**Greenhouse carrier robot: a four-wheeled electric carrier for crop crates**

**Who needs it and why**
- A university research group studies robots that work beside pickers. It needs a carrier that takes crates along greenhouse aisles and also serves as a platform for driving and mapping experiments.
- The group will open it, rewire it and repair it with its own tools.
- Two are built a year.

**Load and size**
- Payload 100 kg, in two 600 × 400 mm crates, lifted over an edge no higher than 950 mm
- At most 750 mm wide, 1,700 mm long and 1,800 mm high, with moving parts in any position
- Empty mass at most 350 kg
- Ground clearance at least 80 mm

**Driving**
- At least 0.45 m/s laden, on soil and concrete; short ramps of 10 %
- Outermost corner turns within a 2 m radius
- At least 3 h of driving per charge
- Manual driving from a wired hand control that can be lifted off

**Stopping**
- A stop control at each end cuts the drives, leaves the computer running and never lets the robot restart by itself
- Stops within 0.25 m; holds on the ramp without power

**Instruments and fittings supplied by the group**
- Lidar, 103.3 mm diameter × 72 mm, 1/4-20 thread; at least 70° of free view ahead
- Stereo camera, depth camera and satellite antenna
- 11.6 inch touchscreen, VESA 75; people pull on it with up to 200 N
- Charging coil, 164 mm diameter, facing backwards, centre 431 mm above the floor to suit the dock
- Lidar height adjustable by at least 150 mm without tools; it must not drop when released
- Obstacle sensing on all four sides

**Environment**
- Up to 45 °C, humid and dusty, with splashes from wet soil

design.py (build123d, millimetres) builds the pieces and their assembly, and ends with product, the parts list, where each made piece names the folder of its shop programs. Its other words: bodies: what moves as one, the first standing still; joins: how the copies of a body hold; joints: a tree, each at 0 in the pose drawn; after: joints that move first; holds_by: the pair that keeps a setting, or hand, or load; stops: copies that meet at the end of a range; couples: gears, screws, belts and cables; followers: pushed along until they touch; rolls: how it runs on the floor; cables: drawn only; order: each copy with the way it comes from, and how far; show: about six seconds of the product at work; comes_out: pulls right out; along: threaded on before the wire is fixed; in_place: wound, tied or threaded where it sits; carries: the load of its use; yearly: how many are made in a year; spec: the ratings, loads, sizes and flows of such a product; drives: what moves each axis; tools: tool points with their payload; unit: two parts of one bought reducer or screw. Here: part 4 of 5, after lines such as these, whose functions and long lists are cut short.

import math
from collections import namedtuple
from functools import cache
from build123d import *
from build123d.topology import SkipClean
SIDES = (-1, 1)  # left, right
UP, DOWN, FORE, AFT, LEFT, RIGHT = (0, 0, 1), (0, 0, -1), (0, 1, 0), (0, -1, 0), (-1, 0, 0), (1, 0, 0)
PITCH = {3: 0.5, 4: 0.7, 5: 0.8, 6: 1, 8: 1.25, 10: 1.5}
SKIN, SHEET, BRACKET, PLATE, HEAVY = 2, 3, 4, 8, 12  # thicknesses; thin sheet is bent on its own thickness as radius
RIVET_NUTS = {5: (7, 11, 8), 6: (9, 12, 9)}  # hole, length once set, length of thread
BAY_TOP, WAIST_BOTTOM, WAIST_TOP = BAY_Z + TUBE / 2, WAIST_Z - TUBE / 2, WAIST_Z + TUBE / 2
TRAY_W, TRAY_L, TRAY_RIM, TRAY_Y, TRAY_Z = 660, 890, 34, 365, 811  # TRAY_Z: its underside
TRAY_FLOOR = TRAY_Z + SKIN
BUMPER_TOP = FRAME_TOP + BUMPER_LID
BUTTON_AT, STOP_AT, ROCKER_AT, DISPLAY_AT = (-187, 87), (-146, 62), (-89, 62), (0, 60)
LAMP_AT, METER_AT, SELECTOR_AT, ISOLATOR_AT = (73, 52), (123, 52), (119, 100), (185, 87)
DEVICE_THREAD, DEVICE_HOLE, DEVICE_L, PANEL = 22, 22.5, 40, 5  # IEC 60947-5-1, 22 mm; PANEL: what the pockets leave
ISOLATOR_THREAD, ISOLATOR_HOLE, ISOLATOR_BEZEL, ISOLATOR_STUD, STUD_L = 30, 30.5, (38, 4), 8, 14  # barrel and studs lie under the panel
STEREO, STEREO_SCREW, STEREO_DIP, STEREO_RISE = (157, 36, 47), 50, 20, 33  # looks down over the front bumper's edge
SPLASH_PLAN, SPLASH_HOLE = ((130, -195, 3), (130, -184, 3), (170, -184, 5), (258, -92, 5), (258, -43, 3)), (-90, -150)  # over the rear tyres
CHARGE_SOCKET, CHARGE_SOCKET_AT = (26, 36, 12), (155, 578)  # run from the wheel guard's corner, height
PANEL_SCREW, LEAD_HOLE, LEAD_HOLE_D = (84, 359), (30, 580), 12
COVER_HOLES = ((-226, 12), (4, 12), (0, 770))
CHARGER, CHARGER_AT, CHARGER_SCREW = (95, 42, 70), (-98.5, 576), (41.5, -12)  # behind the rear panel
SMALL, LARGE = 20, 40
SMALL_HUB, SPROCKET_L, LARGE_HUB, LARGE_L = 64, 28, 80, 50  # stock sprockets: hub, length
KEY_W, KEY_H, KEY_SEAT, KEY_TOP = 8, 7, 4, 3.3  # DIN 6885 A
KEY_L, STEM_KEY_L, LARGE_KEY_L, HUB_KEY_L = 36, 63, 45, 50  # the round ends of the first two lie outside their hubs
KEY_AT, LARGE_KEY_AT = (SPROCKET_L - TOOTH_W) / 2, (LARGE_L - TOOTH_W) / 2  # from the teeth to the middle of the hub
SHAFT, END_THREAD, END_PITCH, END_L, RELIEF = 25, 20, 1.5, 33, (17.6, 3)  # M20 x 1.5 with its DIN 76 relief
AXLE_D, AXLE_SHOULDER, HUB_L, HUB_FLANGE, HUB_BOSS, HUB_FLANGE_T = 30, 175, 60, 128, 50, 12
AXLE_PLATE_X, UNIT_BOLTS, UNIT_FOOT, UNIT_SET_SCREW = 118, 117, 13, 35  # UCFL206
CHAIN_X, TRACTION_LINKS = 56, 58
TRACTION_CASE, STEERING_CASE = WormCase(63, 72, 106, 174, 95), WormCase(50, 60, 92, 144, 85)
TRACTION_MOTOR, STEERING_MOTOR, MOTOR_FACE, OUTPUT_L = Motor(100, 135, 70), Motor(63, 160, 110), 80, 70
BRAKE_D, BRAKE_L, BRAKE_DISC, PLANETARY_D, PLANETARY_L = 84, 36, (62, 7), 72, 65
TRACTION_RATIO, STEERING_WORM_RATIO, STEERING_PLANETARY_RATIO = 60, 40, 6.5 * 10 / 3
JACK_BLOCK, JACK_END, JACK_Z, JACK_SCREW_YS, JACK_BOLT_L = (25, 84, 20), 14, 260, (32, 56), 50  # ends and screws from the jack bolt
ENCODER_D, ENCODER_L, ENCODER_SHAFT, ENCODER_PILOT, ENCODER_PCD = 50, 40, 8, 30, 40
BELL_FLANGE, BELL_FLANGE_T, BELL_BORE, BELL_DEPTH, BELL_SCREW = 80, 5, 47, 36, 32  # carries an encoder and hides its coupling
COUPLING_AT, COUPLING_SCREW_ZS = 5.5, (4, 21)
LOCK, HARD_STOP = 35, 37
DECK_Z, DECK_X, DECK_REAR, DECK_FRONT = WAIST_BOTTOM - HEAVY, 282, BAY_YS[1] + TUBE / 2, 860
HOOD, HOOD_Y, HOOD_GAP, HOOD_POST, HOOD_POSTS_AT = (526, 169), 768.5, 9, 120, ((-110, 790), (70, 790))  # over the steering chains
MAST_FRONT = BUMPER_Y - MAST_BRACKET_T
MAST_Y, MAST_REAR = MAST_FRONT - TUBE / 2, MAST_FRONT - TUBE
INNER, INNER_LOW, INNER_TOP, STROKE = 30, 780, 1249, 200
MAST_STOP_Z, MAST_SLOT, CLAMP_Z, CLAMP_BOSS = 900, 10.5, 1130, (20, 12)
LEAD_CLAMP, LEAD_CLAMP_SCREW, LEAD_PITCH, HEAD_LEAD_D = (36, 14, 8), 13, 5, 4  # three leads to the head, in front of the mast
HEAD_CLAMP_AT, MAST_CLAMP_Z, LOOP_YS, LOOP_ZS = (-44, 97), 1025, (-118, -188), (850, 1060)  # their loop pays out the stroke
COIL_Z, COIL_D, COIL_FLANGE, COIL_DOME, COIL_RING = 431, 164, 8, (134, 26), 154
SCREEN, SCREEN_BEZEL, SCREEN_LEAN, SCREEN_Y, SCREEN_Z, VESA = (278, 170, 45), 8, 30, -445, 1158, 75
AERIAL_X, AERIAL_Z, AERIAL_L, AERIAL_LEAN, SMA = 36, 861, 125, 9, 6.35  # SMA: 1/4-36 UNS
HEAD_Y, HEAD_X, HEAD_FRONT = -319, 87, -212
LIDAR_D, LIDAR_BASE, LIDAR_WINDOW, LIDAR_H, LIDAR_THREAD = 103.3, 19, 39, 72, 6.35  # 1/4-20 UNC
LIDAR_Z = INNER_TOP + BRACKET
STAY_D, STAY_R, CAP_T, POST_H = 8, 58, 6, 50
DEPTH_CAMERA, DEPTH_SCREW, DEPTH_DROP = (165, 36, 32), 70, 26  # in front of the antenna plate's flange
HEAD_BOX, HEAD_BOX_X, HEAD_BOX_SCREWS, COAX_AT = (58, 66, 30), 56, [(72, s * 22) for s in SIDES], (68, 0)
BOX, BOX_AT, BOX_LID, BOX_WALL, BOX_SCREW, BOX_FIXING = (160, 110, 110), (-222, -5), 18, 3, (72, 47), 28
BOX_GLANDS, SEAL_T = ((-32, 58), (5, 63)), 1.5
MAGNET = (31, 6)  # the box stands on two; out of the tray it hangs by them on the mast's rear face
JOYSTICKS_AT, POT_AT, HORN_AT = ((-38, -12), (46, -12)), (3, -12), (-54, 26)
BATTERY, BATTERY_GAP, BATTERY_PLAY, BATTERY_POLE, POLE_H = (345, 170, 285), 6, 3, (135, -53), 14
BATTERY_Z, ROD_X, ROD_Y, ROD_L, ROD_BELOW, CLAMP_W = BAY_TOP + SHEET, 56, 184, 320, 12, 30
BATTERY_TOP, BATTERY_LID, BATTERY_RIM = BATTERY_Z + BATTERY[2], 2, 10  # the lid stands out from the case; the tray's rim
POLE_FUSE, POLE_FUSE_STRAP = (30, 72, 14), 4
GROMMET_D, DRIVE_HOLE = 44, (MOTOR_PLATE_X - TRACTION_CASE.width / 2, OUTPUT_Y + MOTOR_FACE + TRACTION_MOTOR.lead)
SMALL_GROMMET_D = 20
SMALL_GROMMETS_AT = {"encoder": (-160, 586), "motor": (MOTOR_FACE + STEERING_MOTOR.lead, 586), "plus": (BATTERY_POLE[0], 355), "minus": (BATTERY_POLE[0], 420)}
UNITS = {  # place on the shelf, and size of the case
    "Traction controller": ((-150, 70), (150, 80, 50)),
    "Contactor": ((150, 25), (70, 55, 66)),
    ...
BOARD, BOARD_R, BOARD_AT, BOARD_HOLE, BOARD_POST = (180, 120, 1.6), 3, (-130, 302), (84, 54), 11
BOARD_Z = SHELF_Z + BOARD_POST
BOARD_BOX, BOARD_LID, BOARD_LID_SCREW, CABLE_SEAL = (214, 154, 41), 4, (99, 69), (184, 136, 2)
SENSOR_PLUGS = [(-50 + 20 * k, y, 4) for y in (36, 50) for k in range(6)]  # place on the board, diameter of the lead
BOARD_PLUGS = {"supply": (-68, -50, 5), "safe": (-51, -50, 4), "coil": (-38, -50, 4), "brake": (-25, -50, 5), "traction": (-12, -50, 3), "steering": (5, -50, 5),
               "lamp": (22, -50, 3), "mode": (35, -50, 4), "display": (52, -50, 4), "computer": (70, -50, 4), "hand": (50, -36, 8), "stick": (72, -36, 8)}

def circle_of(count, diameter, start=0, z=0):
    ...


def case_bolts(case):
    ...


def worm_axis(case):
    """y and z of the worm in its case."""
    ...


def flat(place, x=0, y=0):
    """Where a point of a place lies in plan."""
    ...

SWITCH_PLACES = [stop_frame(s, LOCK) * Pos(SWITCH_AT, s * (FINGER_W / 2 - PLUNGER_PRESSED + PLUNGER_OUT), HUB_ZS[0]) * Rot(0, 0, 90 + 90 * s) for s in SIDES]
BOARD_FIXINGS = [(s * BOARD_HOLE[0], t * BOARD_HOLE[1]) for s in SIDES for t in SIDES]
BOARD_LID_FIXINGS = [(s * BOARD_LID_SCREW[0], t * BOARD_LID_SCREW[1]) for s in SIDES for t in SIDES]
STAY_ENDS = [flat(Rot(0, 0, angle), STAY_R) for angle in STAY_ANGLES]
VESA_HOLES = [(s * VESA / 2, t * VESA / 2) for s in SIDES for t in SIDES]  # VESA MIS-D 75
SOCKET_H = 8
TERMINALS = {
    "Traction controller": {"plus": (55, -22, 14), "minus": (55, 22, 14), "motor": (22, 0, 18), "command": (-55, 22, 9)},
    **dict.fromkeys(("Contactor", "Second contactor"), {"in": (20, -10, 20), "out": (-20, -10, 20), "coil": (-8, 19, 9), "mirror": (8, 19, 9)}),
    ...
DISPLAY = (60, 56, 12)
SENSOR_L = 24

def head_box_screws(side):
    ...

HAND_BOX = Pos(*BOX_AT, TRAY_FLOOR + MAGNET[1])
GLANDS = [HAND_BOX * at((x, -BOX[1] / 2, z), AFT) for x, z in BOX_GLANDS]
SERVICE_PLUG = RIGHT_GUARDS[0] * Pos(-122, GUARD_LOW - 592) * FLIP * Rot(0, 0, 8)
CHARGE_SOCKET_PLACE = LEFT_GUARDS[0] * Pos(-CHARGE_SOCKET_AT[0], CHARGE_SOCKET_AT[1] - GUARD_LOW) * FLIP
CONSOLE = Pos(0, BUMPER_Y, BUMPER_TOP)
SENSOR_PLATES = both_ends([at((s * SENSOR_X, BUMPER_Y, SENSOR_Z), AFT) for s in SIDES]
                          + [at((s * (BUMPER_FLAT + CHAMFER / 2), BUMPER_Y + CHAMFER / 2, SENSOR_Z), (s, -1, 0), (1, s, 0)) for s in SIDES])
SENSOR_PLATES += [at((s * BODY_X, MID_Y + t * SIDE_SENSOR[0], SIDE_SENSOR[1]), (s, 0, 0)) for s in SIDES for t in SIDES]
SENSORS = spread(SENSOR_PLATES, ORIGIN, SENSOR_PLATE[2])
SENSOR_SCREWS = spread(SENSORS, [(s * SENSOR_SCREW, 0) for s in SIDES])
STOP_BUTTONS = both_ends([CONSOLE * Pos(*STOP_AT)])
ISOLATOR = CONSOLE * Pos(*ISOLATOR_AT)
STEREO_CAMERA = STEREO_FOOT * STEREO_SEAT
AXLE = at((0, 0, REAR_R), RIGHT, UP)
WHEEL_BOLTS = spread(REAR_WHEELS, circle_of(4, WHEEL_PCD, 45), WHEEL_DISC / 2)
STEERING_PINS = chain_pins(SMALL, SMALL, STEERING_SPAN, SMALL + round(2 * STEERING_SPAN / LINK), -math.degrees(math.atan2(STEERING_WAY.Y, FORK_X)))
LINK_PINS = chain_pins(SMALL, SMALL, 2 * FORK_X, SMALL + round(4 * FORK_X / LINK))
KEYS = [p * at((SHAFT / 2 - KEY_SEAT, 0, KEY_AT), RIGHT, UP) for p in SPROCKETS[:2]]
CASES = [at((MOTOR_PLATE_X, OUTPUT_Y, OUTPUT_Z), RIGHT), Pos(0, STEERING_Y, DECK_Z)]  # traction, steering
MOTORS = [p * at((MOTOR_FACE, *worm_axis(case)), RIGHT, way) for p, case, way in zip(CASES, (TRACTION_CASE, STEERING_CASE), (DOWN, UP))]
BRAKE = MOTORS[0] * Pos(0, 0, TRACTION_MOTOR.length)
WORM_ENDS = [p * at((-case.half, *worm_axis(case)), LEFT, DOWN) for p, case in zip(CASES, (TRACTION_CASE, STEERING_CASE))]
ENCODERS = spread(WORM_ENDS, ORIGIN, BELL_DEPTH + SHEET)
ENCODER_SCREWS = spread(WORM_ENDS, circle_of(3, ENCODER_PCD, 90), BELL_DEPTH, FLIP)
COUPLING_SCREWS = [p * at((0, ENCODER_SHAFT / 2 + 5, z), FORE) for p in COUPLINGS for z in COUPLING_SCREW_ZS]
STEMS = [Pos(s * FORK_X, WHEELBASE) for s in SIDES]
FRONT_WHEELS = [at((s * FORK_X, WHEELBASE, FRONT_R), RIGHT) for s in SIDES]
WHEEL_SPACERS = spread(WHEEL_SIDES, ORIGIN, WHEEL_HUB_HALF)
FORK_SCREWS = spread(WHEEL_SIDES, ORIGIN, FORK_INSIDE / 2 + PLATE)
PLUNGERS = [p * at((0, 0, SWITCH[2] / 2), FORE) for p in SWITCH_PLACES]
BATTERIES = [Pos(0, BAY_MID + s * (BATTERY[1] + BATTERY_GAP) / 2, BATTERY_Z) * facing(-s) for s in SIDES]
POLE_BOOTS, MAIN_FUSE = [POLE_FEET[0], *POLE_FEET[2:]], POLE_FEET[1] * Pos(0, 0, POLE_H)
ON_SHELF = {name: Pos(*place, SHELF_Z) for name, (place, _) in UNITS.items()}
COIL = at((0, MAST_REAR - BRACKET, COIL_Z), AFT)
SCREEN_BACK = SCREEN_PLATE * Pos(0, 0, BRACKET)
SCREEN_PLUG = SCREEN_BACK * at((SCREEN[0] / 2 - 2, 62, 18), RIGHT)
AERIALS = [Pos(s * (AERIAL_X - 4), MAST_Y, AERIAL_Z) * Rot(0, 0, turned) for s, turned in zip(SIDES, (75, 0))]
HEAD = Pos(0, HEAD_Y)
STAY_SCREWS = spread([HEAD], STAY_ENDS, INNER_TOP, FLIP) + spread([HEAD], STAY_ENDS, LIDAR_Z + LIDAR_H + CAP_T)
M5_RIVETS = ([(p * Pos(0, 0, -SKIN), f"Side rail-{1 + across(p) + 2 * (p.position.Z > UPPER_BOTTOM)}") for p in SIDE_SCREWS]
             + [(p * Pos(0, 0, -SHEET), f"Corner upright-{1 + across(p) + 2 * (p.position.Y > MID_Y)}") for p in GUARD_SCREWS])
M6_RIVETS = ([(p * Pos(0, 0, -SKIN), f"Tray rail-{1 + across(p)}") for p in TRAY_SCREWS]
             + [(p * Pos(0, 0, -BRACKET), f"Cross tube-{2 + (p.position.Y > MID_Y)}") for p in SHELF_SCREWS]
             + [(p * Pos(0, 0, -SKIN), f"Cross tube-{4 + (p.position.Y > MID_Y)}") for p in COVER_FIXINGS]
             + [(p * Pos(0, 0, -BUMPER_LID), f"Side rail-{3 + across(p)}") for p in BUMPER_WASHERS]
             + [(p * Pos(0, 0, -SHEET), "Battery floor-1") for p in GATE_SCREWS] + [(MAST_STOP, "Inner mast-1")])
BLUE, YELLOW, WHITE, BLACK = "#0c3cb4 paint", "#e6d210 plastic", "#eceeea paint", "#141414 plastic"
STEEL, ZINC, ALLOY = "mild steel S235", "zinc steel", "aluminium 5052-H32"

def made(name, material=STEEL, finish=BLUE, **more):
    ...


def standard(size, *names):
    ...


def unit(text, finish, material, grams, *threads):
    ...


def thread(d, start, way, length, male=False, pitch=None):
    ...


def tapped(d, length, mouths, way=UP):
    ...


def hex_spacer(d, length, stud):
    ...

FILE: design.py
def rivet_nut(d):
    _, length, threaded = RIVET_NUTS[d]
    return unit(f"blind rivet nut M{d}, flush head, for walls to 3 mm", ZINC, "cold-heading steel C10C", {5: 1.6, 6: 3.2}[d], thread(d, (0, 0, threaded - length), DOWN, threaded))


def grommet(hole, sheet, finish="black rubber"):
    return unit(f"grommet for a {hole} mm hole in {sheet} mm sheet", finish, "rubber EPDM", round(hole / 7))


def device(text, finish, grams):
    return unit(text, finish, "PA6", grams, thread(DEVICE_THREAD, (0, 0, 0), DOWN, 16, True, 1))


def gearmotor(name, case, text, grams):
    """The four pieces that both worm gearmotors have."""
    y, z = worm_axis(case)
    bolts = tapped(8, 16, case_bolts(case), DOWN) + tapped(5, 13, [(-case.half, y, z + s * BELL_SCREW) for s in SIDES], RIGHT)
    return {f"{name} gearbox": unit(text, "#9aa3ad paint", "aluminium A380", grams[0], *bolts), f"{name} output": unit(text, "steel", "steel C45", grams[1]),
            f"{name} motor": unit(text, "black paint", STEEL, grams[2]), f"{name} rotor": unit(text, "copper", "steel C45", grams[3])}


def names(piece, *numbers):
    return [f"{piece}-{n}" for n in numbers]


def every(piece, places):
    return names(piece, *range(1, len(places) + 1))


def joined(kind, first, second, *pairs):
    return [[f"{first}-{a}", f"{second}-{b}", kind] for a, b in pairs]


def put(copies, way, travel):
    return {"put": copies, "from": tuple(way), "travel": travel}


def sideways(copies, lift, aft=0):
    """Comes in through the right side and is lowered into place."""
    return {"put": copies, "path": [[0, 0, lift], *[[0, -aft, 0]] * bool(aft), [600, 0, 0]]}


def axis_of(place):
    return tuple(round(v, 6) for v in place.z_axis.direction)


def along_own_axes(piece, places, travel, only=None, sign=1):
    """Steps that bring each copy in along its own z axis."""
    ways = {}
    for n, place in enumerate(places, 1):
        if only is None or n in only:
            ways.setdefault(axis_of(place), []).append(f"{piece}-{n}")
    return [put(copies, Vector(way) * sign, travel) for way, copies in ways.items()]


def group(name, *steps):
    return {"group": name, "steps": list(steps)}


def first(*copies):
    return {"put": list(copies)}


def hinge(name, moves, place, on="chassis", **more):
    return {"name": name, "type": "hinge", "on": on, "moves": moves, "at": tuple(place.position), "axis": axis_of(place), **more}


def cable(d, finish, *corners, head=0):
    """A cable through corners that are rounded to over three diameters; the first head of them move with the mast's head."""
    points, through, radius = [Vector(c) for c in corners], [], 3.4 * d
    ways = [(b - a).normalized() for a, b in zip(points, points[1:])]
    body = lambda k: "mast head" if k < head else "chassis"
    through.append((body(0), points[0], ways[0]))
    for k in range(1, len(points) - 1):
        back = radius * math.tan(math.radians(ways[k - 1].get_angle(ways[k])) / 2)
        through += [(body(k), points[k] - ways[k - 1] * back, ways[k - 1]), (body(k), points[k] + ways[k] * back, ways[k])]
    through.append((body(len(points) - 1), points[-1], ways[-1]))
    through = [b for a, b in zip([None, *through], through) if a is None or b is through[-1] or (b[1] - a[1]).length > 1]
    return {"d": d, "finish": finish, "through": [[b, [round(v, 2) for v in p], [round(v, 4) for v in w]] for b, p, w in through]}


def point(place, x=0, y=0, z=0):
    return tuple((place * Pos(x, y, z)).position)


def socket(name, terminal):
    """The top of a terminal on the shelf."""
    return point(ON_SHELF[name], *TERMINALS[name][terminal][:2], UNITS[name][1][2] + SOCKET_H)


def plug(place):
    """A plug of the interface board."""
    return (BOARD_AT[0] + place[0], BOARD_AT[1] + place[1], BOARD_Z + BOARD[2])


def over(start, end, d=4):
    """From a corner in the room above the shelf, square along y and x, and down to end."""
    square = min(abs(start[0] - end[0]), abs(start[1] - end[1])) > 7.5 * d
    return [start, *([(start[0], end[1], start[2])] * square), (*end[:2], start[2]), end]


def link(d, finish, start, end, z):
    """Up from start to height z, across, and down to end."""
    return cable(d, finish, start, *over((*start[:2], z), end, d))


def to_board(name, finish, end, z):
    """From that plug of the board up through its hole in the seal, and on to end."""
    return link(BOARD_PLUGS[name][2], finish, plug(BOARD_PLUGS[name]), end, z)


def sensor_cable(n):
    """Out of the sensor's back, inward, and along the body to its plug on the board."""
    back, out, end, z = point(SENSORS[n], z=-SENSOR_L), point(SENSORS[n], z=-SENSOR_L - 20), plug(SENSOR_PLUGS[n]), SENSORS[n].position.Z
    if n >= 8:
        out = (math.copysign(205 + 6 * (n % 2), back[0]), *back[1:])
    return cable(4, "black rubber", back, *over(out, end))


def console_cable(d, finish, place, depth, end, z):
    return link(d, finish, point(CONSOLE, *place, -depth), end, z)

def mast_cable(lane, start, end, z):
    """From a head box through the head's clamp, round a hanging loop that pays out the stroke, through the mast's clamp and in under the tray."""
    x, (outer, inner), (low, high), (clamp_x, clamp_y) = LEAD_PITCH * lane, LOOP_YS, LOOP_ZS, flat(HEAD, *HEAD_CLAMP_AT)
    under, face = INNER_TOP - HEAD_LEAD_D / 2, MAST_FRONT + HEAD_LEAD_D / 2
    head = [*start, (clamp_x + x, clamp_y - 16, under), (clamp_x + x, clamp_y + 35, under), (x, outer, under), (x, outer, CLAMP_Z)]
    loop = [(x, outer, low + 20), (x, outer - 20, low), (x, inner + 20, low), (x, inner, low + 20), (x, inner, high), (x, face, high), (x, face, 786), (x, 21, 786)]
    return cable(HEAD_LEAD_D, DARK, *head, *loop, *over((x, 21, z), end), head=len(head))


def head_socket(x):
    """Where a lead leaves a socket of the head's boxes, and its first corner."""
    return [(x, HEAD_Y + HEAD_BOX[1] / 2 + SOCKET_H + run, INNER_TOP - HEAD_BOX[2] / 2) for run in (0, 14)]


def behind_stay(start, x):
    """From above the lidar, down behind its rear stay and round to the receiver."""
    behind, low = HEAD_Y - STAY_R - 14, LIDAR_Z + 16
    end = flat(HEAD, COAX_AT[0] + x, COAX_AT[1])
    corners = [*start, (x, behind, start[-1][2]), (x, behind, low), (end[0] - 8, HEAD_Y - 50, low), (*end, low), (*end, INNER_TOP)]
    return cable(4, DARK, *corners, head=len(corners))


def box_cable(gland, name, hang, z, drop):
    """Over the tray's rim and round a loop under the tray, which lets the box reach the mast; then to the board."""
    x, y = COVER_HOLES[0]
    loop = [(x - 24, -114, z), (x - 24, 200, z), (x + 66, 200, z), (x + 66, y, z), (drop[0], y, z)]
    return cable(8, DARK, point(GLANDS[gland], z=-8), point(GLANDS[gland], z=54), *hang, *loop, *over((drop[0], y, drop[1]), plug(BOARD_PLUGS[name]), 8))


def switch_cable(n, *corners):
    """Down from a limit switch, along the deck and out under the hood, to the steering driver."""
    start, low = point(SWITCH_PLACES[n], 0, -12), WAIST_BOTTOM + 2.5
    run = [(*start[:2], low), *((*c, low) for c in corners)]
    out = (run[-1][0], HOOD_Y - HOOD[1] / 2 - 24)
    return cable(4, GREY, start, *run, (*out, low), *over((*out, 590 + 6 * n), socket("Steering driver", ("right", "left")[n])))


def box_lead(gland, place, offset=0):
    """Inside the hand box, from a gland to the foot of a control."""
    (x, z), wall = BOX_GLANDS[gland], 8 - BOX[1] / 2
    corners = (x + offset, wall, z), (x + offset, wall + 13, z), (x + offset, wall + 13, 30), (*place, 30), (*place, BOX[2] - DEVICE_L)
    return cable(3, GREY, *(point(HAND_BOX, *c) for c in corners))


RED, DARK, GREY = "red rubber", "black rubber", "#b8bcbc plastic"
POLES = [[point(p, s * BATTERY_POLE[0], BATTERY_POLE[1], BATTERY[2] + POLE_H / 2) for s in SIDES] for p in BATTERIES]  # minus, plus
POLE_Z, FUSE_LEAD = BATTERY_TOP + POLE_H / 2, point(MAIN_FUSE, 0, POLE_FUSE[1] - POLE_FUSE[0] / 2, 2)
MOTOR_LEADS = [point(p, 0, motor.d / 2 + 8, motor.lead) for p, motor in zip(MOTORS, (TRACTION_MOTOR, STEERING_MOTOR))]
BRAKE_LEAD = point(BRAKE, 0, BRAKE_D / 2 + 6, BRAKE_L / 2)
ENCODER_LEADS = [tuple(Vector(point(ENCODERS[0], z=28)) + Vector(UP) * ENCODER_D / 2), point(ENCODERS[1], z=ENCODER_L)]
ISOLATOR_STUDS = [point(ISOLATOR, s * ISOLATOR_STUD, 0, -DEVICE_L - STUD_L) for s in SIDES]
shifted = lambda p, x=0, y=0, z=0: (p[0] + x, p[1] + y, p[2] + z)

TRACTION_TEXT = "DC motor 24 V 500 W 2700 rpm with spring-applied brake 2 N m 24 V 11 W and worm gearbox size 63, 60:1, lip seals, second worm end"
STEERING_TEXT = "DC motor 24 V 60 W 3000 rpm with planetary head 6.5:1 on a planetary-worm gearbox size 50, 133:1 (3.33 x 40, module 2), lip seals, second worm end"
REAR_WHEEL_TEXT, FRONT_WHEEL_TEXT = "turf wheel 16x6.50-8, steel rim 4 x 100", "turf wheel 13x5.00-6, steel rim with 47 mm bearing seats"
LIDAR_TEXT, SCREEN_TEXT = "lidar, 16 channels, 12 V 8 W", "touchscreen 11.6 inch IP65, 12 V 10 W, VESA 75, with its plug"
BOX_TEXT, STOP_TEXT = "ABS junction box IP56 160 x 110 x 110, supplied drilled", "emergency stop 22 mm, twist to release, two break contacts, 24 V 6 A"
ENCODER_TEXT, SWITCH_TEXT = "incremental encoder 50 mm, 1000 pulses with index, 5 V", "limit switch with spring plunger, 10 A"
UNIT_TEXT, TOP_BEARING_TEXT = "flange bearing unit UCFL206, sealed", "double-row angular contact ball bearing 3205-2RS, 25 x 52 x 20.6"
ISOLATOR_TEXT, BOARD_BOX_TEXT = "battery isolator 24 V 100 A, quarter-turn knob", "ABS box IP65 214 x 154 x 45 with feet and threaded inserts"
SET_SCREW_HOLE = lambda bore, hub: thread(6, (hub / 2, 0, KEY_AT + 3), LEFT, hub / 2 - bore / 2 - KEY_TOP)


def fork_body(n):
    pair = (2 * n - 1, 2 * n)
    return [*(f"{piece}-{n}" for piece in ("Fork crown", "Fork stem", "Stem spacer", "Stem key", "Head bearing inner", "Top bearing inner", "Front axle")),
            *(c for piece in ("Fork leg", "Wheel bearing inner", "Wheel spacer", "Fork bolt") for c in names(piece, *pair)),
            *names("Stem ring", n, n + 2), *names("End washer", n + 2), *names("End nut", n + 2), *names("Sprocket", n + 3)]


def gearmotor_steps(n, name, *more):
    """The gearmotor with its encoder, built on the bench."""
    end, pair = axis_of(WORM_ENDS[n - 1]), (2 * n - 1, 2 * n)
    return [group(f"encoder {n}", first(f"Encoder-{n}", f"Encoder shaft-{n}"), put([f"Encoder bell-{n}"], -Vector(end), 30),
                  *along_own_axes("Encoder screw", ENCODER_SCREWS, 55, range(3 * n - 2, 3 * n + 1))),
            group(f"{name} drive", first(*(f"{name} {piece}-1" for piece in ("gearbox", "output", "motor", "rotor")), *more),
                  put([f"Coupling-{n}"], end, 45), *along_own_axes("Coupling set screw", COUPLING_SCREWS, 15, pair[:1]), put([f"@encoder {n}"], end, 45),
                  put(names("Bell screw", *pair), end, 60), *along_own_axes("Coupling set screw", COUPLING_SCREWS, 30, pair[1:]),
                  *along_own_axes("Key", KEYS, 15, [n]))]


def fork_steps(n):
    """Housing with its bearings under the deck; then the welded fork rises through them."""
    low, high = 2 * n - 1, 2 * n
    return [group(f"housing {n}", first(f"Head housing-{n}"), put([f"Head bearing outer-{n}", f"Head bearing inner-{n}"], DOWN, 25),
                  put([f"Stem spacer-{n}"], UP, 110), put([f"Top bearing outer-{n}", f"Top bearing inner-{n}"], UP, 30)),
            put([f"@housing {n}"], DOWN, 60), *(put(names(piece, *range(4 * n - 3, 4 * n + 1)), UP, 45) for piece in ("Housing washer", "Housing screw")),
            group(f"fork {n}", first(f"Fork crown-{n}"), put(names("Fork leg", low, high), DOWN, 20), put([f"Fork stem-{n}"], UP, 25)), put([f"@fork {n}"], DOWN, 260),
            put([f"Stem key-{n}"], RIGHT, 12), put([f"Stem ring-{n}"], UP, 105)]


def front_wheel_steps(n):
    left, right = 2 * n - 1, 2 * n
    return [group(f"front wheel {n}", first(f"Front rim-{n}", f"Front tyre-{n}"), put([f"Wheel bearing outer-{left}", f"Wheel bearing inner-{left}"], LEFT, 40),
                  put([f"Front axle-{n}"], RIGHT, 150), put([f"Wheel bearing outer-{right}", f"Wheel bearing inner-{right}"], RIGHT, 50),
                  *along_own_axes("Wheel spacer", WHEEL_SPACERS, 35, (left, right))),
            put([f"@front wheel {n}"], DOWN, 220), *along_own_axes("Fork bolt", FORK_SCREWS, 35, (left, right))]


def sensor_steps(*numbers):
    return [*along_own_axes("Sensor plate", SENSOR_PLATES, 15, numbers), *along_own_axes("Ultrasonic sensor", SENSORS, 35, numbers),
            *along_own_axes("Sensor screw", SENSOR_SCREWS, 20, [k for n in numbers for k in (2 * n - 1, 2 * n)])]


def bumper_steps(n, top):
    return [first(top), put([f"Bumper face-{n}"], DOWN, 30), put(names("Bumper cheek", 2 * n - 1, 2 * n), DOWN, 160), *sensor_steps(*range(4 * n - 3, 4 * n + 1))]


product = {
    "name": "AgriCobIoT II greenhouse carrier robot",
    "yearly": 2,
    "pieces": {
        **{k: v for name in ("Side rail", "Cross tube", "Bay cross", "Bay rail", "Bay upright", "Side upright", "Corner upright", "Bumper arm", "Arm plate",
                             "Tail plate", "Tray post", "Tray prop", "Tray rail", "Axle plate", "Motor plate", "Steering deck", "Stop post", "Battery floor",
                             "Tray", "Tray stiffener", "Handle", "Handle stay", "Chain hood", "Side guard", "Left wheel guard", "Right wheel guard", "Rear panel", "Front panel", "Top cover",
                             "Fork crown", "Fork leg", "Mast", "Mast bracket", "Mast foot", "Coil plate", "Screen arm", "Screen plate", "Aerial tab", "Clamp boss",
                             "Drag boss", "Splash plate", "Battery gate", "Jack block")
           for k, v in made(name).items()},
        **made("Inner mast", finish=WHITE), **made("Lidar plate", finish=WHITE),
        **made("Electronics shelf", finish=ZINC), **made("Battery clamp", finish=ZINC), **made("Encoder bell", "aluminium 6061-T6", "aluminium"),
        **made("Battery pad", "rubber EPDM", "black rubber"), **made("Cable seal", "rubber EPDM", "black rubber"),
        **made("Drag pad", "acetal (POM)", "white plastic"), **made("Drag spring", "spring steel", ZINC), **made("Stereo bracket", ALLOY, "black paint"),
        **made("Console top", "PVC", YELLOW), **made("Front top", "PVC", YELLOW), **made("Bumper face", "PVC", YELLOW), **made("Bumper cheek", "PVC", YELLOW),
        **made("Sensor plate", "ASA", BLACK), **made("Mast bush", "ASA", BLACK), **made("Mast shoe", "ASA", BLACK), **made("Lead clamp", "ASA", BLACK),
        **made("Rear axle", "steel C45", "blackened steel"), **made("Rear hub", "steel C45", ZINC), **made("Front axle", "steel C45", ZINC),
        **made("Fork stem", "alloy steel 42CrMo4"), **made("Head housing", "structural steel S355", ZINC),
        **made("Stem spacer", finish=ZINC), **made("Stem ring", finish=ZINC), **made("Wheel spacer", finish=ZINC),
        **made("Steering finger", "aluminium 7075-T6", "aluminium"), **made("Lidar stay", "aluminium 6061-T6", "aluminium"),
        **made("Lidar cap", ALLOY, "aluminium"), **made("Antenna plate", ALLOY, WHITE),
        **made("Interface board", "FR4", "green"),

        # Screws in tapped holes go in with medium threadlocker, which is not listed as a join
        **standard("ISO7380 M3x6", "Board screw", "Coil lid screw"), **standard("ISO7380 M3x8", "Encoder screw"), **standard("ISO7380 M3x10", "Sensor screw"),
        **standard("ISO7380 M4x8", "Unit screw"), **standard("ISO7380 M4x12", "Screen screw", "Stay screw", "Board lid screw", "Lead clamp screw"),
        **standard("ISO7380 M4x10", "Antenna plate screw", "Depth camera screw", "Box screw", "Stereo screw"), **standard("ISO7380 M4x16", "Antenna screw"),
        **standard("ISO7380 M5x10", "Panel screw", "Charger screw", "Hood screw"), **standard("ISO7380 M5x12", "Guard screw", "Side screw"), **standard("ISO7380 M5x20", "Coil screw"),
        **standard("ISO7380 M6x12", "Chin screw", "Tray screw", "Cover screw"), **standard("ISO7380 M6x16", "Shelf screw", "Nose screw", "Gate screw"),
        **standard("ISO4762 M4x12", "Head box screw"), **standard("ISO4762 M4x20", "Lid screw"), **standard("ISO4762 M4x25", "Stereo bolt"), **standard("ISO4762 M4x50", "Switch screw"),
        **standard("ISO4762 M5x16", "Bell screw"), **standard("ISO4762 M6x12", "Mast stop screw"), **standard("ISO4762 M6x20", "Mast screw"),
        **standard("ISO4762 M6x30", "Bumper screw"), **standard("ISO4762 M8x25", "Gearbox screw", "Housing screw"),
        **standard("ISO4762 M8x16", "Pole screw"), **standard("ISO4762 M8x35", "Jack block screw"), **standard("ISO4017 M8x25", "Gearbox bolt"),
        **standard(f"ISO4017 M8x{JACK_BOLT_L}", "Jack bolt"), **standard("ISO4032 M8", "Jack nut"), **standard("ISO4026 M16x16", "Drag screw"),
        **standard("ISO10511 M3", "Sensor nut"), **standard("ISO10511 M4", "Stereo nut", "Antenna nut"), **standard("ISO7040 M5", "Coil nut"),
        **standard("ISO7089 M4", "Stereo washer"), **standard("ISO2338 4x8", "Lidar dowel"), "Rivet nut M5": rivet_nut(5), "Rivet nut M6": rivet_nut(6),
        **standard("ISO4017 M10x16", "Wheel bolt"), **standard("ISO4017 M10x25", "Fork bolt"), **standard("ISO4017 M14x40", "Bearing bolt"),
        **standard("ISO4026 M4x5", "Coupling set screw"), **standard("ISO4026 M6x6", "Insert set screw"), **standard("ISO4026 M6x10", "Sprocket set screw"),
        **standard("ISO4032 M6", "Rod nut"), **standard("DIN315 M6", "Clamp nut"), **standard("ISO7040 M14", "Bearing nut"), **standard("ISO10511 M20x1.5", "End nut"),
        **standard("ISO7089 M6", "Bumper washer", "Nose washer"), **standard("ISO7089 M8", "Gearbox washer", "Housing washer"), **standard("ISO7089 M20", "End washer"),
        **standard(f"ROD M6x{ROD_L}", "Battery rod"),
        **standard("BEARING 6205", "Head bearing outer", "Head bearing inner"), **standard("BEARING 6204", "Wheel bearing outer", "Wheel bearing inner"),
        "Top bearing outer": unit(TOP_BEARING_TEXT, "steel", "bearing steel 100Cr6", 110), "Top bearing inner": unit(TOP_BEARING_TEXT, "steel", "bearing steel 100Cr6", 70),
        "Box magnet": unit("rubber-coated pot magnet 31 x 6, M4 through, 60 N on 2 mm sheet", "black rubber", STEEL, 22, thread(4, (0, 0, 0), UP, MAGNET[1])),
        "Gland": {"bought": "GLAND M16", "finish": "#dcdcd4 plastic"},
        "Gland nut": unit("gland lock nut M16 x 1.5", "#dcdcd4 plastic", "PA6", 2, thread(16, (0, 0, 0), UP, 5, pitch=1.5)),
        "Aerial nut": unit("SMA panel nut 1/4-36", "brass", "brass C360", 0.4, thread(SMA, (0, 0, 0), UP, 2, pitch=0.706)),
        "Sealing washer": unit("bonded sealing washer M4, stainless steel on EPDM", "stainless steel", "stainless steel 304", 1),
        "Pole boot": unit("battery pole boot", "black rubber", "rubber EPDM", 5),
        "Lidar screw": unit("socket cap screw 1/4-20 x 1/2", "stainless steel", "stainless steel 304", 6, thread(LIDAR_THREAD, (0, 0, 0), DOWN, 12.7, True, 1.27)),
        "Hood spacer": hex_spacer(5, HOOD_POST, 8), "Antenna spacer": hex_spacer(4, POST_H, 5),
        "Switch spacer": unit("round spacer 9 x 4.5 x 24", "aluminium", "aluminium 6061-T6", 4),
        **{name: unit(f"parallel key DIN 6885 A {KEY_W} x {KEY_H} x {length}", "steel", "steel C45", round(0.42 * length))
           for name, length in (("Key", KEY_L), ("Stem key", STEM_KEY_L), ("Axle key", LARGE_KEY_L), ("Hub key", HUB_KEY_L))},
        "Handle plug": unit("soft ribbed tube plug 25 x 2, domed", "#1450b4 plastic", "TPE", 5),
        "Grommet": grommet(GROMMET_D, BRACKET), "Small grommet": grommet(SMALL_GROMMET_D, BRACKET), "Cover grommet": grommet(GROMMET_D, SKIN),
        "Lead grommet": grommet(LEAD_HOLE_D, SKIN, "#1450b4 rubber"), "Splash grommet": grommet(SMALL_GROMMET_D, SKIN),
        "Lead holder": unit("self-adhesive lead holder 28 x 14", "white plastic", "PA6", 4),
        "Service plug": unit("two-pole plug 24 V 5 A on a self-adhesive mount", "#e09030 plastic", "PA6", 8),
        "Charge socket": unit("two-pole socket 24 V 10 A for a mains charger, on a self-adhesive mount", "#6e1c20 plastic", "PA6", 14),
        "Cable clip": unit("self-adhesive cable holder 50 x 14", BLACK, "PA6", 7),
        "Star knob": unit("star knob 40 with stud M8 x 20", BLACK, "steel C45", 35, thread(8, (0, 0, 0), UP, 20, True)),

        "Rear tyre": unit(REAR_WHEEL_TEXT, "#2a2826 rubber", "rubber NR", 4800), "Rear rim": unit(REAR_WHEEL_TEXT, "#c8c8c4 paint", STEEL, 3100),
        "Front tyre": unit(FRONT_WHEEL_TEXT, "#2a2826 rubber", "rubber NR", 2400), "Front rim": unit(FRONT_WHEEL_TEXT, "#c8c8c4 paint", STEEL, 2200),
        "Axle bearing": unit(UNIT_TEXT, "#28323c paint", "cast iron", 620),
        "Axle bearing insert": unit(UNIT_TEXT, "steel", "bearing steel 100Cr6", 310, thread(6, (-22, 0, UNIT_SET_SCREW), RIGHT, 7)),
        "Axle sprocket": unit("sprocket 08B-1, 40 teeth, bore 30 with keyway", "blackened steel", "steel C45", 2300, SET_SCREW_HOLE(AXLE_D, LARGE_HUB)),
        "Sprocket": unit("sprocket 08B-1, 20 teeth, bore 25, keyway in line with a tooth gap", "blackened steel", "steel C45", 680, SET_SCREW_HOLE(SHAFT, SMALL_HUB)),
        "Traction chain": unit(f"roller chain 08B-1, {TRACTION_LINKS} links with a connecting link", "steel", "steel C45", round(8.8 * TRACTION_LINKS)),
        # The link chain's two turnbuckles set its tension when turned alike, and the toe when turned against each other
        **{name: unit(f"roller chain 08B-1, {len(pins)} pitches, closed by {closing} with lock nuts", "steel", "steel C45", round(8.8 * len(pins)))
           for name, pins, closing in (("Steering chain", STEERING_PINS, "an M6 chain turnbuckle"), ("Link chain", LINK_PINS, "two M6 chain turnbuckles"))},
        **gearmotor("Traction", TRACTION_CASE, TRACTION_TEXT, (4200, 2000, 4200, 2600)),
        "Traction brake": unit(TRACTION_TEXT, "black paint", STEEL, 900), "Brake disc": unit(TRACTION_TEXT, "steel", STEEL, 80),
        **gearmotor("Steering", STEERING_CASE, STEERING_TEXT, (2600, 1300, 1900, 500)), "Steering worm": unit(STEERING_TEXT, "steel", "steel C45", 800),
        "Encoder": unit(ENCODER_TEXT, "#303030 paint", "aluminium 6061-T6", 190, *tapped(3, 8, circle_of(3, ENCODER_PCD, 90))),
        "Encoder shaft": unit(ENCODER_TEXT, "steel", "stainless steel 304", 25),
        "Coupling": unit("flexible beam coupling 20 x 25, bores 8", "aluminium", "aluminium 7075-T6", 15, *tapped(4, 6, [(0, 10, z) for z in COUPLING_SCREW_ZS], AFT)),
        "Limit switch": unit(SWITCH_TEXT, BLACK, "bakelite", 45), "Switch plunger": unit(SWITCH_TEXT, "steel", "stainless steel 304", 4),

        "Battery": unit("AGM lead battery 12 V 130 Ah, 345 x 170 x 285, with grips and M8 poles", "#26282a plastic", "ABS", 37000,
                        *tapped(8, POLE_H, [(s * BATTERY_POLE[0], BATTERY_POLE[1], BATTERY[2]) for s in SIDES])),
        "Traction controller": unit("DC motor controller 24 V 70 A, four quadrants, servo-pulse input, stops when the pulses end", "#20242c paint", "aluminium 6063-T6", 950),
        "Steering driver": unit("DC motor driver 24 V 20 A, limit set to 6 A, servo-pulse input, limit switch inputs with status outputs", "#8c1c1c paint", "aluminium 6063-T6", 260),
        "Contactor": unit("sealed contactor 24 V 100 A with mirror contact, coil 0.3 A", BLACK, "PBT-GF30", 430),
        "Safety relay": unit("two-channel safety relay 24 V with monitored reset, two contacts 6 A, in its case", "#e0c020 plastic", "PA6", 240),
        "Precharge resistor": unit("aluminium-clad resistor 100 ohm 25 W", "#c09a38 paint", "aluminium 6063-T6", 30),
        "Main fuse": unit("battery terminal fuse 80 A 58 V in its insulating holder", "#a02820 plastic", "PBT-GF30", 120),
        "Steering fuse": unit("fuse holder with 7.5 A blade fuse, 32 V", "#50301c plastic", "PBT-GF30", 30),
        "Fuse box": unit("blade fuse box 32 V 100 A, eight fuses, with negative bus and relay", BLACK, "PBT-GF30", 260),
        "Converter": unit("DC converter 24 V to 12 V 10 A, with terminals", "aluminium", "aluminium A380", 300),
        "Encoder card": unit("four-channel USB encoder card in its case, 5 V", BLACK, "ABS", 60),
        "Computer": unit("fanless industrial computer 12 V 15 W, 32 GB", "#34383c paint", "aluminium 6063-T6", 1900),
        "Router": unit("industrial mobile router 12 V 6 W", "#d0d2d4 paint", "aluminium 6063-T6", 160),
        "Board box": unit(BOARD_BOX_TEXT, "#c8ccc8 plastic", "ABS", 210, *tapped(4, 12, [(*p, BOARD_BOX[2]) for p in BOARD_LID_FIXINGS], DOWN),
                          *tapped(3, 7, [(*p, BOARD_POST) for p in BOARD_FIXINGS], DOWN)),
        "Board box lid": unit("lid of the board's box, with gasket, supplied with windows", "#c8ccc8 plastic", "ABS", 100),
        "Charger": unit("on-board wireless charger 24 V 10 A", "#20242c paint", "aluminium 6063-T6", 480, *tapped(5, 12, [(s * CHARGER_SCREW[0], CHARGER_SCREW[1]) for s in SIDES])),
        "Charging coil": unit("wireless charging receiver coil, IP67, 300 W", "#1c1e1c plastic", "ASA", 450, *tapped(3, 7, circle_of(8, COIL_RING, 22.5, COIL_FLANGE), DOWN)),
        "Ultrasonic sensor": unit("waterproof ultrasonic sensor 5 V, snap-in, 20 mm", BLACK, "ABS", 14),
        "Start button": device("push button 22 mm, 24 V 3 A", "stainless steel", 40), "Stop switch": device(STOP_TEXT, "chrome", 50),
        "Stop mushroom": unit(STOP_TEXT, "#d8202c plastic", "PA6", 15),
        "Mode selector": device("selector switch 22 mm, hand or automatic, 24 V 3 A", BLACK, 35),
        "Speed potentiometer": device("potentiometer 5 k, 22 mm", BLACK, 35), "Enable button": device("palm button 22 mm, 24 V 3 A", "#d83838 plastic", 35),
        "Joystick": device("joystick switch 22 mm, two ways, 24 V 3 A", BLACK, 50),
        "Panel nut": unit("panel ring nut M22 x 1", BLACK, "PA6", 2, thread(DEVICE_THREAD, (0, 0, 0), UP, 5, pitch=1)),
        "Double rocker": unit("double rocker switch 24 V 10 A, snap-in", BLACK, "PA6", 20),
        "Battery meter": unit("battery meter 24 V, snap-in", "#5c6468 plastic", "PA6", 30),
        "Lamp": unit("indicator lamp, LED 5 V 10 mA, snap-in, 12 mm", "#501010 plastic", "PC", 5),
        "Status display": unit("status display 5 V, I2C, self-adhesive case", BLACK, "ABS", 40),
        "Isolator": unit(ISOLATOR_TEXT, BLACK, "PA6", 110, thread(ISOLATOR_THREAD, (0, 0, 0), DOWN, 16, True, 1.5)), "Isolator knob": unit(ISOLATOR_TEXT, BLACK, "PA6", 12),
        "Isolator nut": unit("panel ring nut M30 x 1.5", BLACK, "PA6", 4, thread(ISOLATOR_THREAD, (0, 0, 0), UP, 5, pitch=1.5)),
        "Hand box": unit(BOX_TEXT, "#d4d2c0 plastic", "ABS", 240, *tapped(4, 14, [(s * BOX_SCREW[0], t * BOX_SCREW[1], BOX[2] - BOX_LID) for s in SIDES for t in SIDES], DOWN)),
        "Hand box lid": unit("lid of the junction box, supplied drilled", "#d4d2c0 plastic", "ABS", 100),
        "Stereo camera": unit("stereo camera 12 V 2.5 W, 120 mm base", "#c09a38 paint", "aluminium 6061-T6", 340, *tapped(4, 11, [(s * STEREO_SCREW, 0) for s in SIDES])),
        "Screen case": unit(SCREEN_TEXT, BLACK, "aluminium 6063-T6", 1200, *tapped(4, 10, VESA_HOLES)),
        "Screen bezel": unit(SCREEN_TEXT, "#c4c8c4 paint", "aluminium 6063-T6", 300), "Screen glass": unit(SCREEN_TEXT, "#dde0e0 plastic", "glass", 190),
        "Screen gasket": unit(SCREEN_TEXT, "#c4c8c4 rubber", "silicone", 4), "Screen plug": unit(SCREEN_TEXT, "white plastic", "PA6", 15),
        "Aerial": unit("rod aerial 2.4 GHz with SMA bulkhead socket", BLACK, "brass C360", 18, thread(SMA, (0, 0, 0), DOWN, 16, True, 0.706)),
        "Lidar base": unit(LIDAR_TEXT, "#9ca2a8 paint", "aluminium 6061-T6", 300, thread(LIDAR_THREAD, (0, 0, 0), UP, 10, pitch=1.27)),
        "Lidar window": unit(LIDAR_TEXT, "#060808 plastic", "PC", 380), "Lidar top": unit(LIDAR_TEXT, "#b4b4b0 paint", "aluminium 6061-T6", 150),
        "Satellite antenna": unit("active satellite antenna, 5 V", "white plastic", "ASA", 230),
        "Depth camera": unit("depth camera, USB 5 V 2.4 W", "#e8e8e4 plastic", "ABS", 300, *tapped(4, 9, [(s * DEPTH_SCREW, 0) for s in SIDES])),
        **{name: unit(text, "#303438 paint", "aluminium 6063-T6", 150, *tapped(4, 10, head_box_screws(side), DOWN))
           for side, name, text in ((-1, "Lidar interface", "lidar interface box 12 V"), (1, "Satellite receiver", "satellite receiver with USB 3 hub, 5 V 1 W"))},
    },
    "bodies": {
        "chassis": ["Side rail-1"],
        "rear axle": ["Rear axle-1", "Axle sprocket-1", "Axle key-1", "Sprocket set screw-3", *every("Wheel bolt", WHEEL_BOLTS),
                      *(c for piece in ("Axle bearing insert", "Insert set screw", "Rear hub", "Hub key", "End washer", "End nut", "Rear rim", "Rear tyre") for c in names(piece, 1, 2))],
        "traction output": ["Traction output-1", "Sprocket-1", "Key-1", "Sprocket set screw-1"],
        "traction rotor": ["Traction rotor-1", "Brake disc-1", "Coupling-1", "Encoder shaft-1", *names("Coupling set screw", 1, 2)],
        "steering output": ["Steering output-1", "Sprocket-2", "Key-2", "Sprocket set screw-2"],
        "steering worm": ["Steering worm-1", "Coupling-2", "Encoder shaft-2", *names("Coupling set screw", 3, 4)],
        "steering rotor": ["Steering rotor-1"],
        "left fork": [*fork_body(1), "Sprocket-3"],
        "right fork": [*fork_body(2), "Steering finger-1"],
        "left wheel": ["Front rim-1", "Front tyre-1", *names("Wheel bearing outer", 1, 2)],
        "right wheel": ["Front rim-2", "Front tyre-2", *names("Wheel bearing outer", 3, 4)],
        "right lock plunger": ["Switch plunger-1"],
        "left lock plunger": ["Switch plunger-2"],
        "star knob": ["Star knob-1"],
        "isolator knob": ["Isolator knob-1"],
        "mast head": [*(f"{piece}-1" for piece in ("Inner mast", "Mast shoe", "Mast stop screw", "Lidar plate", "Lidar base", "Lidar window", "Lidar top", "Lidar screw", "Lidar cap",
                                                   "Antenna plate", "Satellite antenna", "Depth camera", "Lidar interface", "Satellite receiver")),
                      *(c for piece in ("Lidar dowel", "Depth camera screw") for c in names(piece, 1, 2)), f"Rivet nut M6-{len(M6_RIVETS)}",
                      *every("Lidar stay", STAY_ENDS), *every("Stay screw", STAY_SCREWS), "Lead clamp-2", *names("Lead clamp screw", 3, 4),
                      *(c for piece in ("Antenna spacer", "Antenna plate screw", "Antenna screw", "Antenna nut", "Head box screw") for c in names(piece, 1, 2, 3, 4))],
    },
    "joins": [  # MIG fillet welds; the PVC is solvent-welded
        *joined("weld", "Bay cross", "Bay rail", (1, 1), (1, 2), (2, 1), (2, 2)),
        *joined("weld", "Bay cross", "Bay upright", (1, 1), (1, 2), (2, 3), (2, 4)),
        *joined("weld", "Battery floor", "Bay rail", (1, 1), (1, 2)),
        *joined("weld", "Cross tube", "Bay upright", (2, 1), (2, 2), (3, 3), (3, 4)),
        *joined("weld", "Cross tube", "Side rail", *((n, s) for n in (1, 2, 3) for s in (1, 2)), *((n, s) for n in (4, 5) for s in (3, 4))),
        *(join for piece in ("Side upright", "Corner upright") for join in joined("weld", piece, "Side rail", *((n, level + 2 - n % 2) for n in (1, 2, 3, 4) for level in (0, 2)))),
        *joined("weld", "Bumper arm", "Cross tube", (1, 1), (2, 4), (3, 5)),
        *joined("weld", "Bumper arm", "Arm plate", (2, 1), (3, 2)), *joined("weld", "Bumper arm", "Tail plate", (1, 1)),
        ["Splash plate-1", "Bumper arm-1", "weld"], ["Splash plate-1", "Cross tube-1", "weld"],
        *joined("weld", "Tray post", "Side rail", (1, 3), (2, 4), (3, 3), (4, 4)), *joined("weld", "Tray prop", "Side rail", (1, 3), (2, 4)),
        *joined("weld", "Tray post", "Tray rail", (1, 1), (2, 2), (3, 1), (4, 2)), *joined("weld", "Tray prop", "Tray rail", (1, 1), (2, 2)),
        *joined("weld", "Axle plate", "Cross tube", (1, 1), (2, 1)), *joined("weld", "Axle plate", "Bay upright", (1, 1), (2, 2)),
        *joined("weld", "Motor plate", "Cross tube", (1, 1), (1, 2)),
        *joined("weld", "Steering deck", "Side rail", (1, 1), (1, 2)), *joined("weld", "Steering deck", "Bay upright", (1, 3), (1, 4)),
        *joined("weld", "Steering deck", "Stop post", (1, 1), (1, 2)),
        *joined("weld", "Tray", "Tray stiffener", (1, 1), (1, 2), (1, 3)), *joined("weld", "Tray", "Handle", (1, 1), (1, 2)),
        *joined("weld", "Handle stay", "Handle", (1, 1), (2, 1), (3, 2), (4, 2)), *joined("weld", "Handle stay", "Tray stiffener", (1, 1), (2, 1), (3, 3), (4, 3)),
        *joined("weld", "Fork crown", "Fork stem", (1, 1), (2, 2)), *joined("weld", "Fork crown", "Fork leg", (1, 1), (1, 2), (2, 3), (2, 4)),
        *(["Mast-1", other, "weld"] for other in ("Mast bracket-1", "Mast foot-1", "Coil plate-1", "Screen arm-1", "Aerial tab-1", "Aerial tab-2", "Clamp boss-1", "Drag boss-1")),
        ["Screen arm-1", "Screen plate-1", "weld"], ["Inner mast-1", "Lidar plate-1", "weld"],
        *joined("glue", "Bumper face", "Bumper cheek", (1, 1), (1, 2), (2, 3), (2, 4)),
        *joined("glue", "Console top", "Bumper cheek", (1, 1), (1, 2)), *joined("glue", "Front top", "Bumper cheek", (1, 3), (1, 4)),
        ["Console top-1", "Bumper face-1", "glue"], ["Front top-1", "Bumper face-2", "glue"],
        ["Mast shoe-1", "Inner mast-1", "glue"], ["Cable seal-1", "Board box lid-1", "glue"], *joined("magnet", "Box magnet", "Tray", (1, 1), (2, 1)),
        # Display, pad, plug, socket and holders stick by their own adhesive backing
        ["Status display-1", "Console top-1", "glue"], ["Cable clip-1", "Tray-1", "glue"], ["Charge socket-1", "Left wheel guard-1", "glue"],
        ["Battery pad-1", "Battery clamp-1", "glue"], ["Lead holder-1", "Rear panel-1", "glue"], ["Service plug-1", "Right wheel guard-1", "glue"],
        ["Double rocker-1", "Console top-1", "snap"], ["Battery meter-1", "Console top-1", "snap"], ["Lamp-1", "Console top-1", "snap"],
        *joined("snap", "Ultrasonic sensor", "Sensor plate", *((n, n) for n in range(1, len(SENSORS) + 1))),
        *joined("press", "Handle plug", "Handle", (1, 1), (2, 1), (3, 2), (4, 2)),
        *([f"Rivet nut M{d}-{n}", tube, "crimp"] for d, rivets in ((5, M5_RIVETS), (6, M6_RIVETS)) for n, (_, tube) in enumerate(rivets, 1)),
        *joined("press", "Lidar dowel", "Lidar plate", (1, 1), (2, 1)), *joined("press", "Pole boot", "Battery", (1, 1), (2, 2), (3, 2)),
        # Grommets hold by their lips on both faces of the sheet
        *joined("press", "Small grommet", "Electronics shelf", (1, 1), (2, 1), (3, 1), (4, 1)), ["Splash grommet-1", "Splash plate-1", "press"],
        ["Grommet-1", "Electronics shelf-1", "press"], *joined("press", "Cover grommet", "Top cover", (1, 1), (2, 1), (3, 1)),
        *joined("press", "Lead grommet", "Rear panel", (1, 1), (2, 1)),
        *joined("press", "Head bearing outer", "Head housing", (1, 1), (2, 2)), *joined("press", "Top bearing outer", "Head housing", (1, 1), (2, 2)),
        *joined("press", "Wheel bearing outer", "Front rim", (1, 1), (2, 1), (3, 2), (4, 2)),
    ],
    "joints": [
        hinge("rear axle", "rear axle", AXLE),
        hinge("traction output", "traction output", CASES[0]),
        hinge("traction rotor", "traction rotor", MOTORS[0]),
        hinge("steering", "left fork", STEMS[0] * Pos(0, 0, DECK_Z), range=[-LOCK, LOCK]),
        hinge("right fork", "right fork", STEMS[1] * Pos(0, 0, DECK_Z)),
        hinge("steering output", "steering output", CASES[1]),
        hinge("steering worm", "steering worm", MOTORS[1]),
        hinge("steering rotor", "steering rotor", MOTORS[1]),
        hinge("isolator", "isolator knob", ISOLATOR, range=[0, 90]),
        hinge("left wheel", "left wheel", FRONT_WHEELS[0], "left fork"),
        hinge("right wheel", "right wheel", FRONT_WHEELS[1], "right fork"),
        *({**hinge(name, name, place), "type": "slide", "range": [-4, 0]} for name, place in zip(("right lock plunger", "left lock plunger"), PLUNGERS)),
        {"name": "mast clamp", "type": "screw", "on": "chassis", "moves": "star knob", "at": (0, MAST_FRONT, CLAMP_Z), "axis": FORE, "pitch": PITCH[8], "range": [0, 15 * 360], "comes_out": True},
        {"name": "mast", "type": "slide", "on": "chassis", "moves": "mast head", "at": (0, MAST_Y, CLAMP_Z), "axis": UP, "range": [0, STROKE],
         "after": {"mast clamp": 360}, "holds_by": ["Star knob-1", "Inner mast-1"]},
    ],
    "stops": [{"joint": "mast", "at": z, "between": ["Mast stop screw-1", "Mast-1"]} for z in (0, STROKE)],

    "couples": [
        {"follows": "traction output", "drive": "rear axle", "between": ["Sprocket-1", "Axle sprocket-1"], "belt": "Traction chain-1", "ratio": LARGE / SMALL},
        {"follows": "traction rotor", "drive": "traction output", "ratio": TRACTION_RATIO, "between": ["Traction rotor-1", "Traction output-1"], "unit": True},
        {"follows": "right fork", "drive": "steering", "between": ["Sprocket-5", "Sprocket-4"], "belt": "Link chain-1"},
        {"follows": "steering output", "drive": "steering", "between": ["Sprocket-2", "Sprocket-3"], "belt": "Steering chain-1"},
        {"follows": "steering worm", "drive": "steering output", "ratio": STEERING_WORM_RATIO, "between": ["Steering worm-1", "Steering output-1"], "unit": True},
        {"follows": "steering rotor", "drive": "steering worm", "ratio": STEERING_PLANETARY_RATIO, "between": ["Steering rotor-1", "Steering worm-1"], "unit": True},
    ],
    "followers": [{"joint": name, "between": [f"Switch plunger-{n}", "Steering finger-1"], "toward": 1} for n, name in enumerate(("right lock plunger", "left lock plunger"), 1)],
    "rolls": {"along": FORE, "driven_by": "rear axle",
              "wheels": [["rear axle", "Rear tyre-1"], ["rear axle", "Rear tyre-2"], ["left wheel", "Front tyre-1"], ["right wheel", "Front tyre-2"]]},
    # Steering: 0.19 N m x 6.5 x 0.85 x 133 x 0.47; 3000 rpm give 0.36 rad/s, and the driver's 6 A limit gives the peak.
    "drives": [{"joint": "rear axle", "by": ["Traction motor-1", "Traction rotor-1"], "rated": 115, "peak": 230, "speed": 135, "brake": True},
               {"joint": "steering", "by": ["Steering motor-1", "Steering rotor-1"], "rated": 65, "peak": 130, "speed": 20.7, "brake": False}],
    "tools": [{"on": "Tray-1", "at": (0, TRAY_Y, TRAY_FLOOR), "payload_kg": 100}],
    "carries": [{"on": ["Tray-1"], "newtons": 1000}],
    # Rails:
    #   24 V battery: two 12 V 130 Ah blocks in series > 80 A main fuse on the plus pole > isolator > first contactor and fuse box. Minus goes to the fuse box's bus.
    #   24 V drives, behind two contactors in series: traction controller (70 A; motor 27 A rated, 54 A peak, 16 and 6 mm2) and, through a 7.5 A fuse,
    #     steering driver (limited to 6 A; motor 3.3 A rated). The resistor across the second contactor charges the drivers before it closes.
    #   24 V fused: interface board 2 A, safety relay 2 A, converter 10 A (switched by the rocker), battery meter 1 A, charger 15 A, charge socket 10 A, service plug 5 A.
    #   24 V safe, from the board through the safety relay's second contact: coil of the second contactor 0.3 A and brake 0.46 A, each on a transistor of the board.
    #   12 V 10 A from the converter: computer (with stereo camera), router, screen, lidar. 5 V 1 A on the interface board: sensors, lamp, display, potentiometer.
    #   USB 5 V from the computer: encoder card with both encoders; satellite receiver with its antenna and, on its hub, the depth camera.
    # Both stop buttons lie in both channels of the safety relay. It drops both contactors and the brake's coil whatever the board does, and leaves the computer on.
    #   It stays off until the start button is pressed and let go, and only resets if both contactors' mirror contacts have closed.
    # Selector, enable button, both joysticks and the potentiometer go to the board, which gives each driver its own pulse line: from the hand box while the
    #   selector is at hand and the enable button is held, from the computer (USB serial lead) while it is at automatic. At a standstill it lets the brake close.
    # Each limit switch goes to the steering driver, which blocks that direction and reports it to the board: the steering homes on them at each start.
    #   From full speed the finger coasts on to a stop post, which bears the stalled motor. There is no fan.
    # The first thirteen cables are single leads; each of the others carries both poles or all its signals. Lugs, plugs and cable ties are left off
    "cables": [
        cable(8, DARK, shifted(POLES[0][0], y=9), shifted(POLES[1][1], y=-9)),
        cable(8, RED, FUSE_LEAD, (*SMALL_GROMMETS_AT["plus"], FUSE_LEAD[2]), (*SMALL_GROMMETS_AT["plus"], 612), (225, 320, 612), (225, -60, 612),
              (*ISOLATOR_STUDS[1][:2], 612), ISOLATOR_STUDS[1]),
        cable(8, DARK, shifted(POLES[1][0], y=-9), (*SMALL_GROMMETS_AT["minus"], POLE_Z), (*SMALL_GROMMETS_AT["minus"], 624),
              (*shifted(socket("Fuse box", "minus"), y=5)[:2], 624), shifted(socket("Fuse box", "minus"), y=5)),
        link(8, RED, ISOLATOR_STUDS[0], shifted(socket("Contactor", "in"), y=-5), 626),
        link(8, RED, shifted(socket("Contactor", "in"), y=5), socket("Fuse box", "plus"), 636),
        link(8, RED, socket("Contactor", "out"), shifted(socket("Second contactor", "in"), y=-5), 618),
        link(8, RED, shifted(socket("Second contactor", "out"), y=-5), socket("Traction controller", "plus"), 626),
        link(8, DARK, shifted(socket("Fuse box", "minus"), y=-5), socket("Traction controller", "minus"), 646),
        link(8, RED, shifted(socket("Second contactor", "out"), y=5), socket("Steering fuse", "in"), 618),
        link(4, RED, socket("Steering fuse", "out"), socket("Steering driver", "plus"), 656),
        link(4, DARK, shifted(socket("Fuse box", "minus"), x=7), socket("Steering driver", "minus"), 590),
        link(3, RED, shifted(socket("Second contactor", "in"), y=5), socket("Precharge resistor", "in"), 601),
        link(3, RED, shifted(socket("Second contactor", "out"), x=-7), socket("Precharge resistor", "out"), 606),
        cable(12, DARK, MOTOR_LEADS[0], (*MOTOR_LEADS[0][:2], 620), (*socket("Traction controller", "motor")[:2], 620), socket("Traction controller", "motor")),
        cable(5, DARK, BRAKE_LEAD, (*BRAKE_LEAD[:2], 420), (DRIVE_HOLE[0], DRIVE_HOLE[1] + 12, 420), (DRIVE_HOLE[0], DRIVE_HOLE[1] + 12, 582),
              (DRIVE_HOLE[0], 180, 582), *over((plug(BOARD_PLUGS["brake"])[0], 180, 582), plug(BOARD_PLUGS["brake"]), 5)),
        cable(7, DARK, MOTOR_LEADS[1], (*SMALL_GROMMETS_AT["motor"], MOTOR_LEADS[1][2]), (*SMALL_GROMMETS_AT["motor"], 612),
              (*socket("Steering driver", "motor")[:2], 612), socket("Steering driver", "motor")),
        cable(4, GREY, ENCODER_LEADS[0], (*ENCODER_LEADS[0][:2], 440), (-98, ENCODER_LEADS[0][1], 440), (-98, 70, 440), (DRIVE_HOLE[0], DRIVE_HOLE[1] - 12, 440),
              (DRIVE_HOLE[0], DRIVE_HOLE[1] - 12, 576), (-8, 160, 576), (-8, 330, 576), (*socket("Encoder card", "traction")[:2], 576), socket("Encoder card", "traction")),
        cable(4, GREY, ENCODER_LEADS[1], (SMALL_GROMMETS_AT["encoder"][0], *ENCODER_LEADS[1][1:]), (*SMALL_GROMMETS_AT["encoder"], ENCODER_LEADS[1][2]),
              *over((*SMALL_GROMMETS_AT["encoder"], 650), socket("Encoder card", "steering"))),
        switch_cable(0), switch_cable(1, (238, 724)),
        box_lead(0, JOYSTICKS_AT[0]), box_lead(0, POT_AT, 2.5), box_lead(0, HORN_AT, -2.5), box_lead(1, JOYSTICKS_AT[1]),
        link(6, DARK, socket("Fuse box", "converter"), socket("Converter", "in"), 584),
        to_board("supply", DARK, socket("Fuse box", "board"), 598),
        link(4, DARK, socket("Fuse box", "relay"), socket("Safety relay", "supply"), 652),
        link(5, DARK, socket("Converter", "computer"), socket("Computer", "supply"), 606),
        link(4, DARK, socket("Converter", "router"), socket("Router", "supply"), 574),
        link(5, GREY, socket("Router", "lan"), socket("Computer", "router"), 614),
        link(4, GREY, socket("Encoder card", "usb"), socket("Computer", "card"), 622),
        to_board("computer", GREY, socket("Computer", "board"), 604),
        to_board("safe", GREY, socket("Safety relay", "board"), 588),
        to_board("coil", GREY, socket("Second contactor", "coil"), 610),
        link(3, GREY, socket("Safety relay", "coil"), socket("Contactor", "coil"), 600),
        link(3, GREY, socket("Safety relay", "mirror"), socket("Contactor", "mirror"), 606),
        link(3, GREY, socket("Safety relay", "second mirror"), socket("Second contactor", "mirror"), 632),
        to_board("traction", GREY, socket("Traction controller", "command"), 592),
        to_board("steering", GREY, socket("Steering driver", "command"), 664),
        console_cable(5, DARK, STOP_AT, DEVICE_L, socket("Safety relay", "rear stop"), 660),
        link(5, DARK, point(STOP_BUTTONS[1], z=-DEVICE_L), socket("Safety relay", "front stop"), 696),
        console_cable(4, DARK, BUTTON_AT, DEVICE_L, socket("Safety relay", "reset"), 666),
        to_board("lamp", DARK, point(CONSOLE, *LAMP_AT, -24), 672),
        console_cable(4, DARK, ROCKER_AT, 24, socket("Fuse box", "rocker"), 666),
        console_cable(3, DARK, METER_AT, 24, socket("Fuse box", "meter"), 672),
        to_board("mode", DARK, point(CONSOLE, *SELECTOR_AT, -DEVICE_L), 638),
        cable(4, DARK, point(CONSOLE, -4, DISPLAY_AT[1] + DISPLAY[1] / 2, 6), (-4, 12, BUMPER_TOP + 6), *over((-4, 12, 694), plug(BOARD_PLUGS["display"]))),
        *(sensor_cable(n) for n in range(len(SENSORS))),
        cable(6, GREY, point(COIL, 0, -COIL_DOME[0] / 2 - 24, 12), point(COIL, 0, -COIL_DOME[0] / 2 - 46, 12), (-70, -262, 316), (-98, -225, 292), (*SPLASH_HOLE, 292),
              (*SPLASH_HOLE, CHARGER_AT[1] - CHARGER[1] / 2)),
        cable(6, DARK, (-80, -160, CHARGER_AT[1] + CHARGER[1] / 2), *over((-80, -160, 652), socket("Fuse box", "charger"), 6)),
        cable(4, DARK, point(SERVICE_PLUG, -32, 0, 4), (160, -214, 584), (160, -214, 545), (160, -110, 545), *over((160, -110, 682), socket("Fuse box", "service"))),
        cable(5, DARK, point(CHARGE_SOCKET_PLACE, -CHARGE_SOCKET[0] / 2, 0, 6), (-160, -212, CHARGE_SOCKET_AT[1]), (-160, -212, 540), (-160, -110, 540),
              *over((-160, -110, 677), socket("Fuse box", "socket"), 5)),
        box_cable(0, "hand", [], 765, (-232, 656)), box_cable(1, "stick", [(-250, -124, 845)], 777, (-220, 676)),
        cable(5, DARK, point(STEREO_CAMERA), point(STEREO_CAMERA, z=-20), (0, 770, 795), *over((0, 770, 670), socket("Computer", "stereo"), 5)),
        *(cable(3, GREY, point(p, z=-16), point(p, z=-40), (s * 27, -232, 760), (s * (LEAD_HOLE[0] + 1), -234, 660), (s * LEAD_HOLE[0], -230, LEAD_HOLE[1]),
                (s * LEAD_HOLE[0], -100, LEAD_HOLE[1]), *over((s * LEAD_HOLE[0], -100, 688), socket("Router", name), 3))
          for s, p, name in zip(SIDES, AERIALS, ("left", "right"))),
        *(cable(5, DARK, point(SCREEN_PLUG, z=z), point(SCREEN_BACK, SCREEN[0] / 2 - 2 + z, -70, 18), (100, -300, 1090), (60, -200, 1090), (x, -200, 1090), (x, -200, 786), (x, 12, 786),
                *over((x, 12, height), end, 5))
          for z, x, height, end in ((14, 11, 690, socket("Computer", "screen")), (20, 17, 678, socket("Converter", "screen")))),
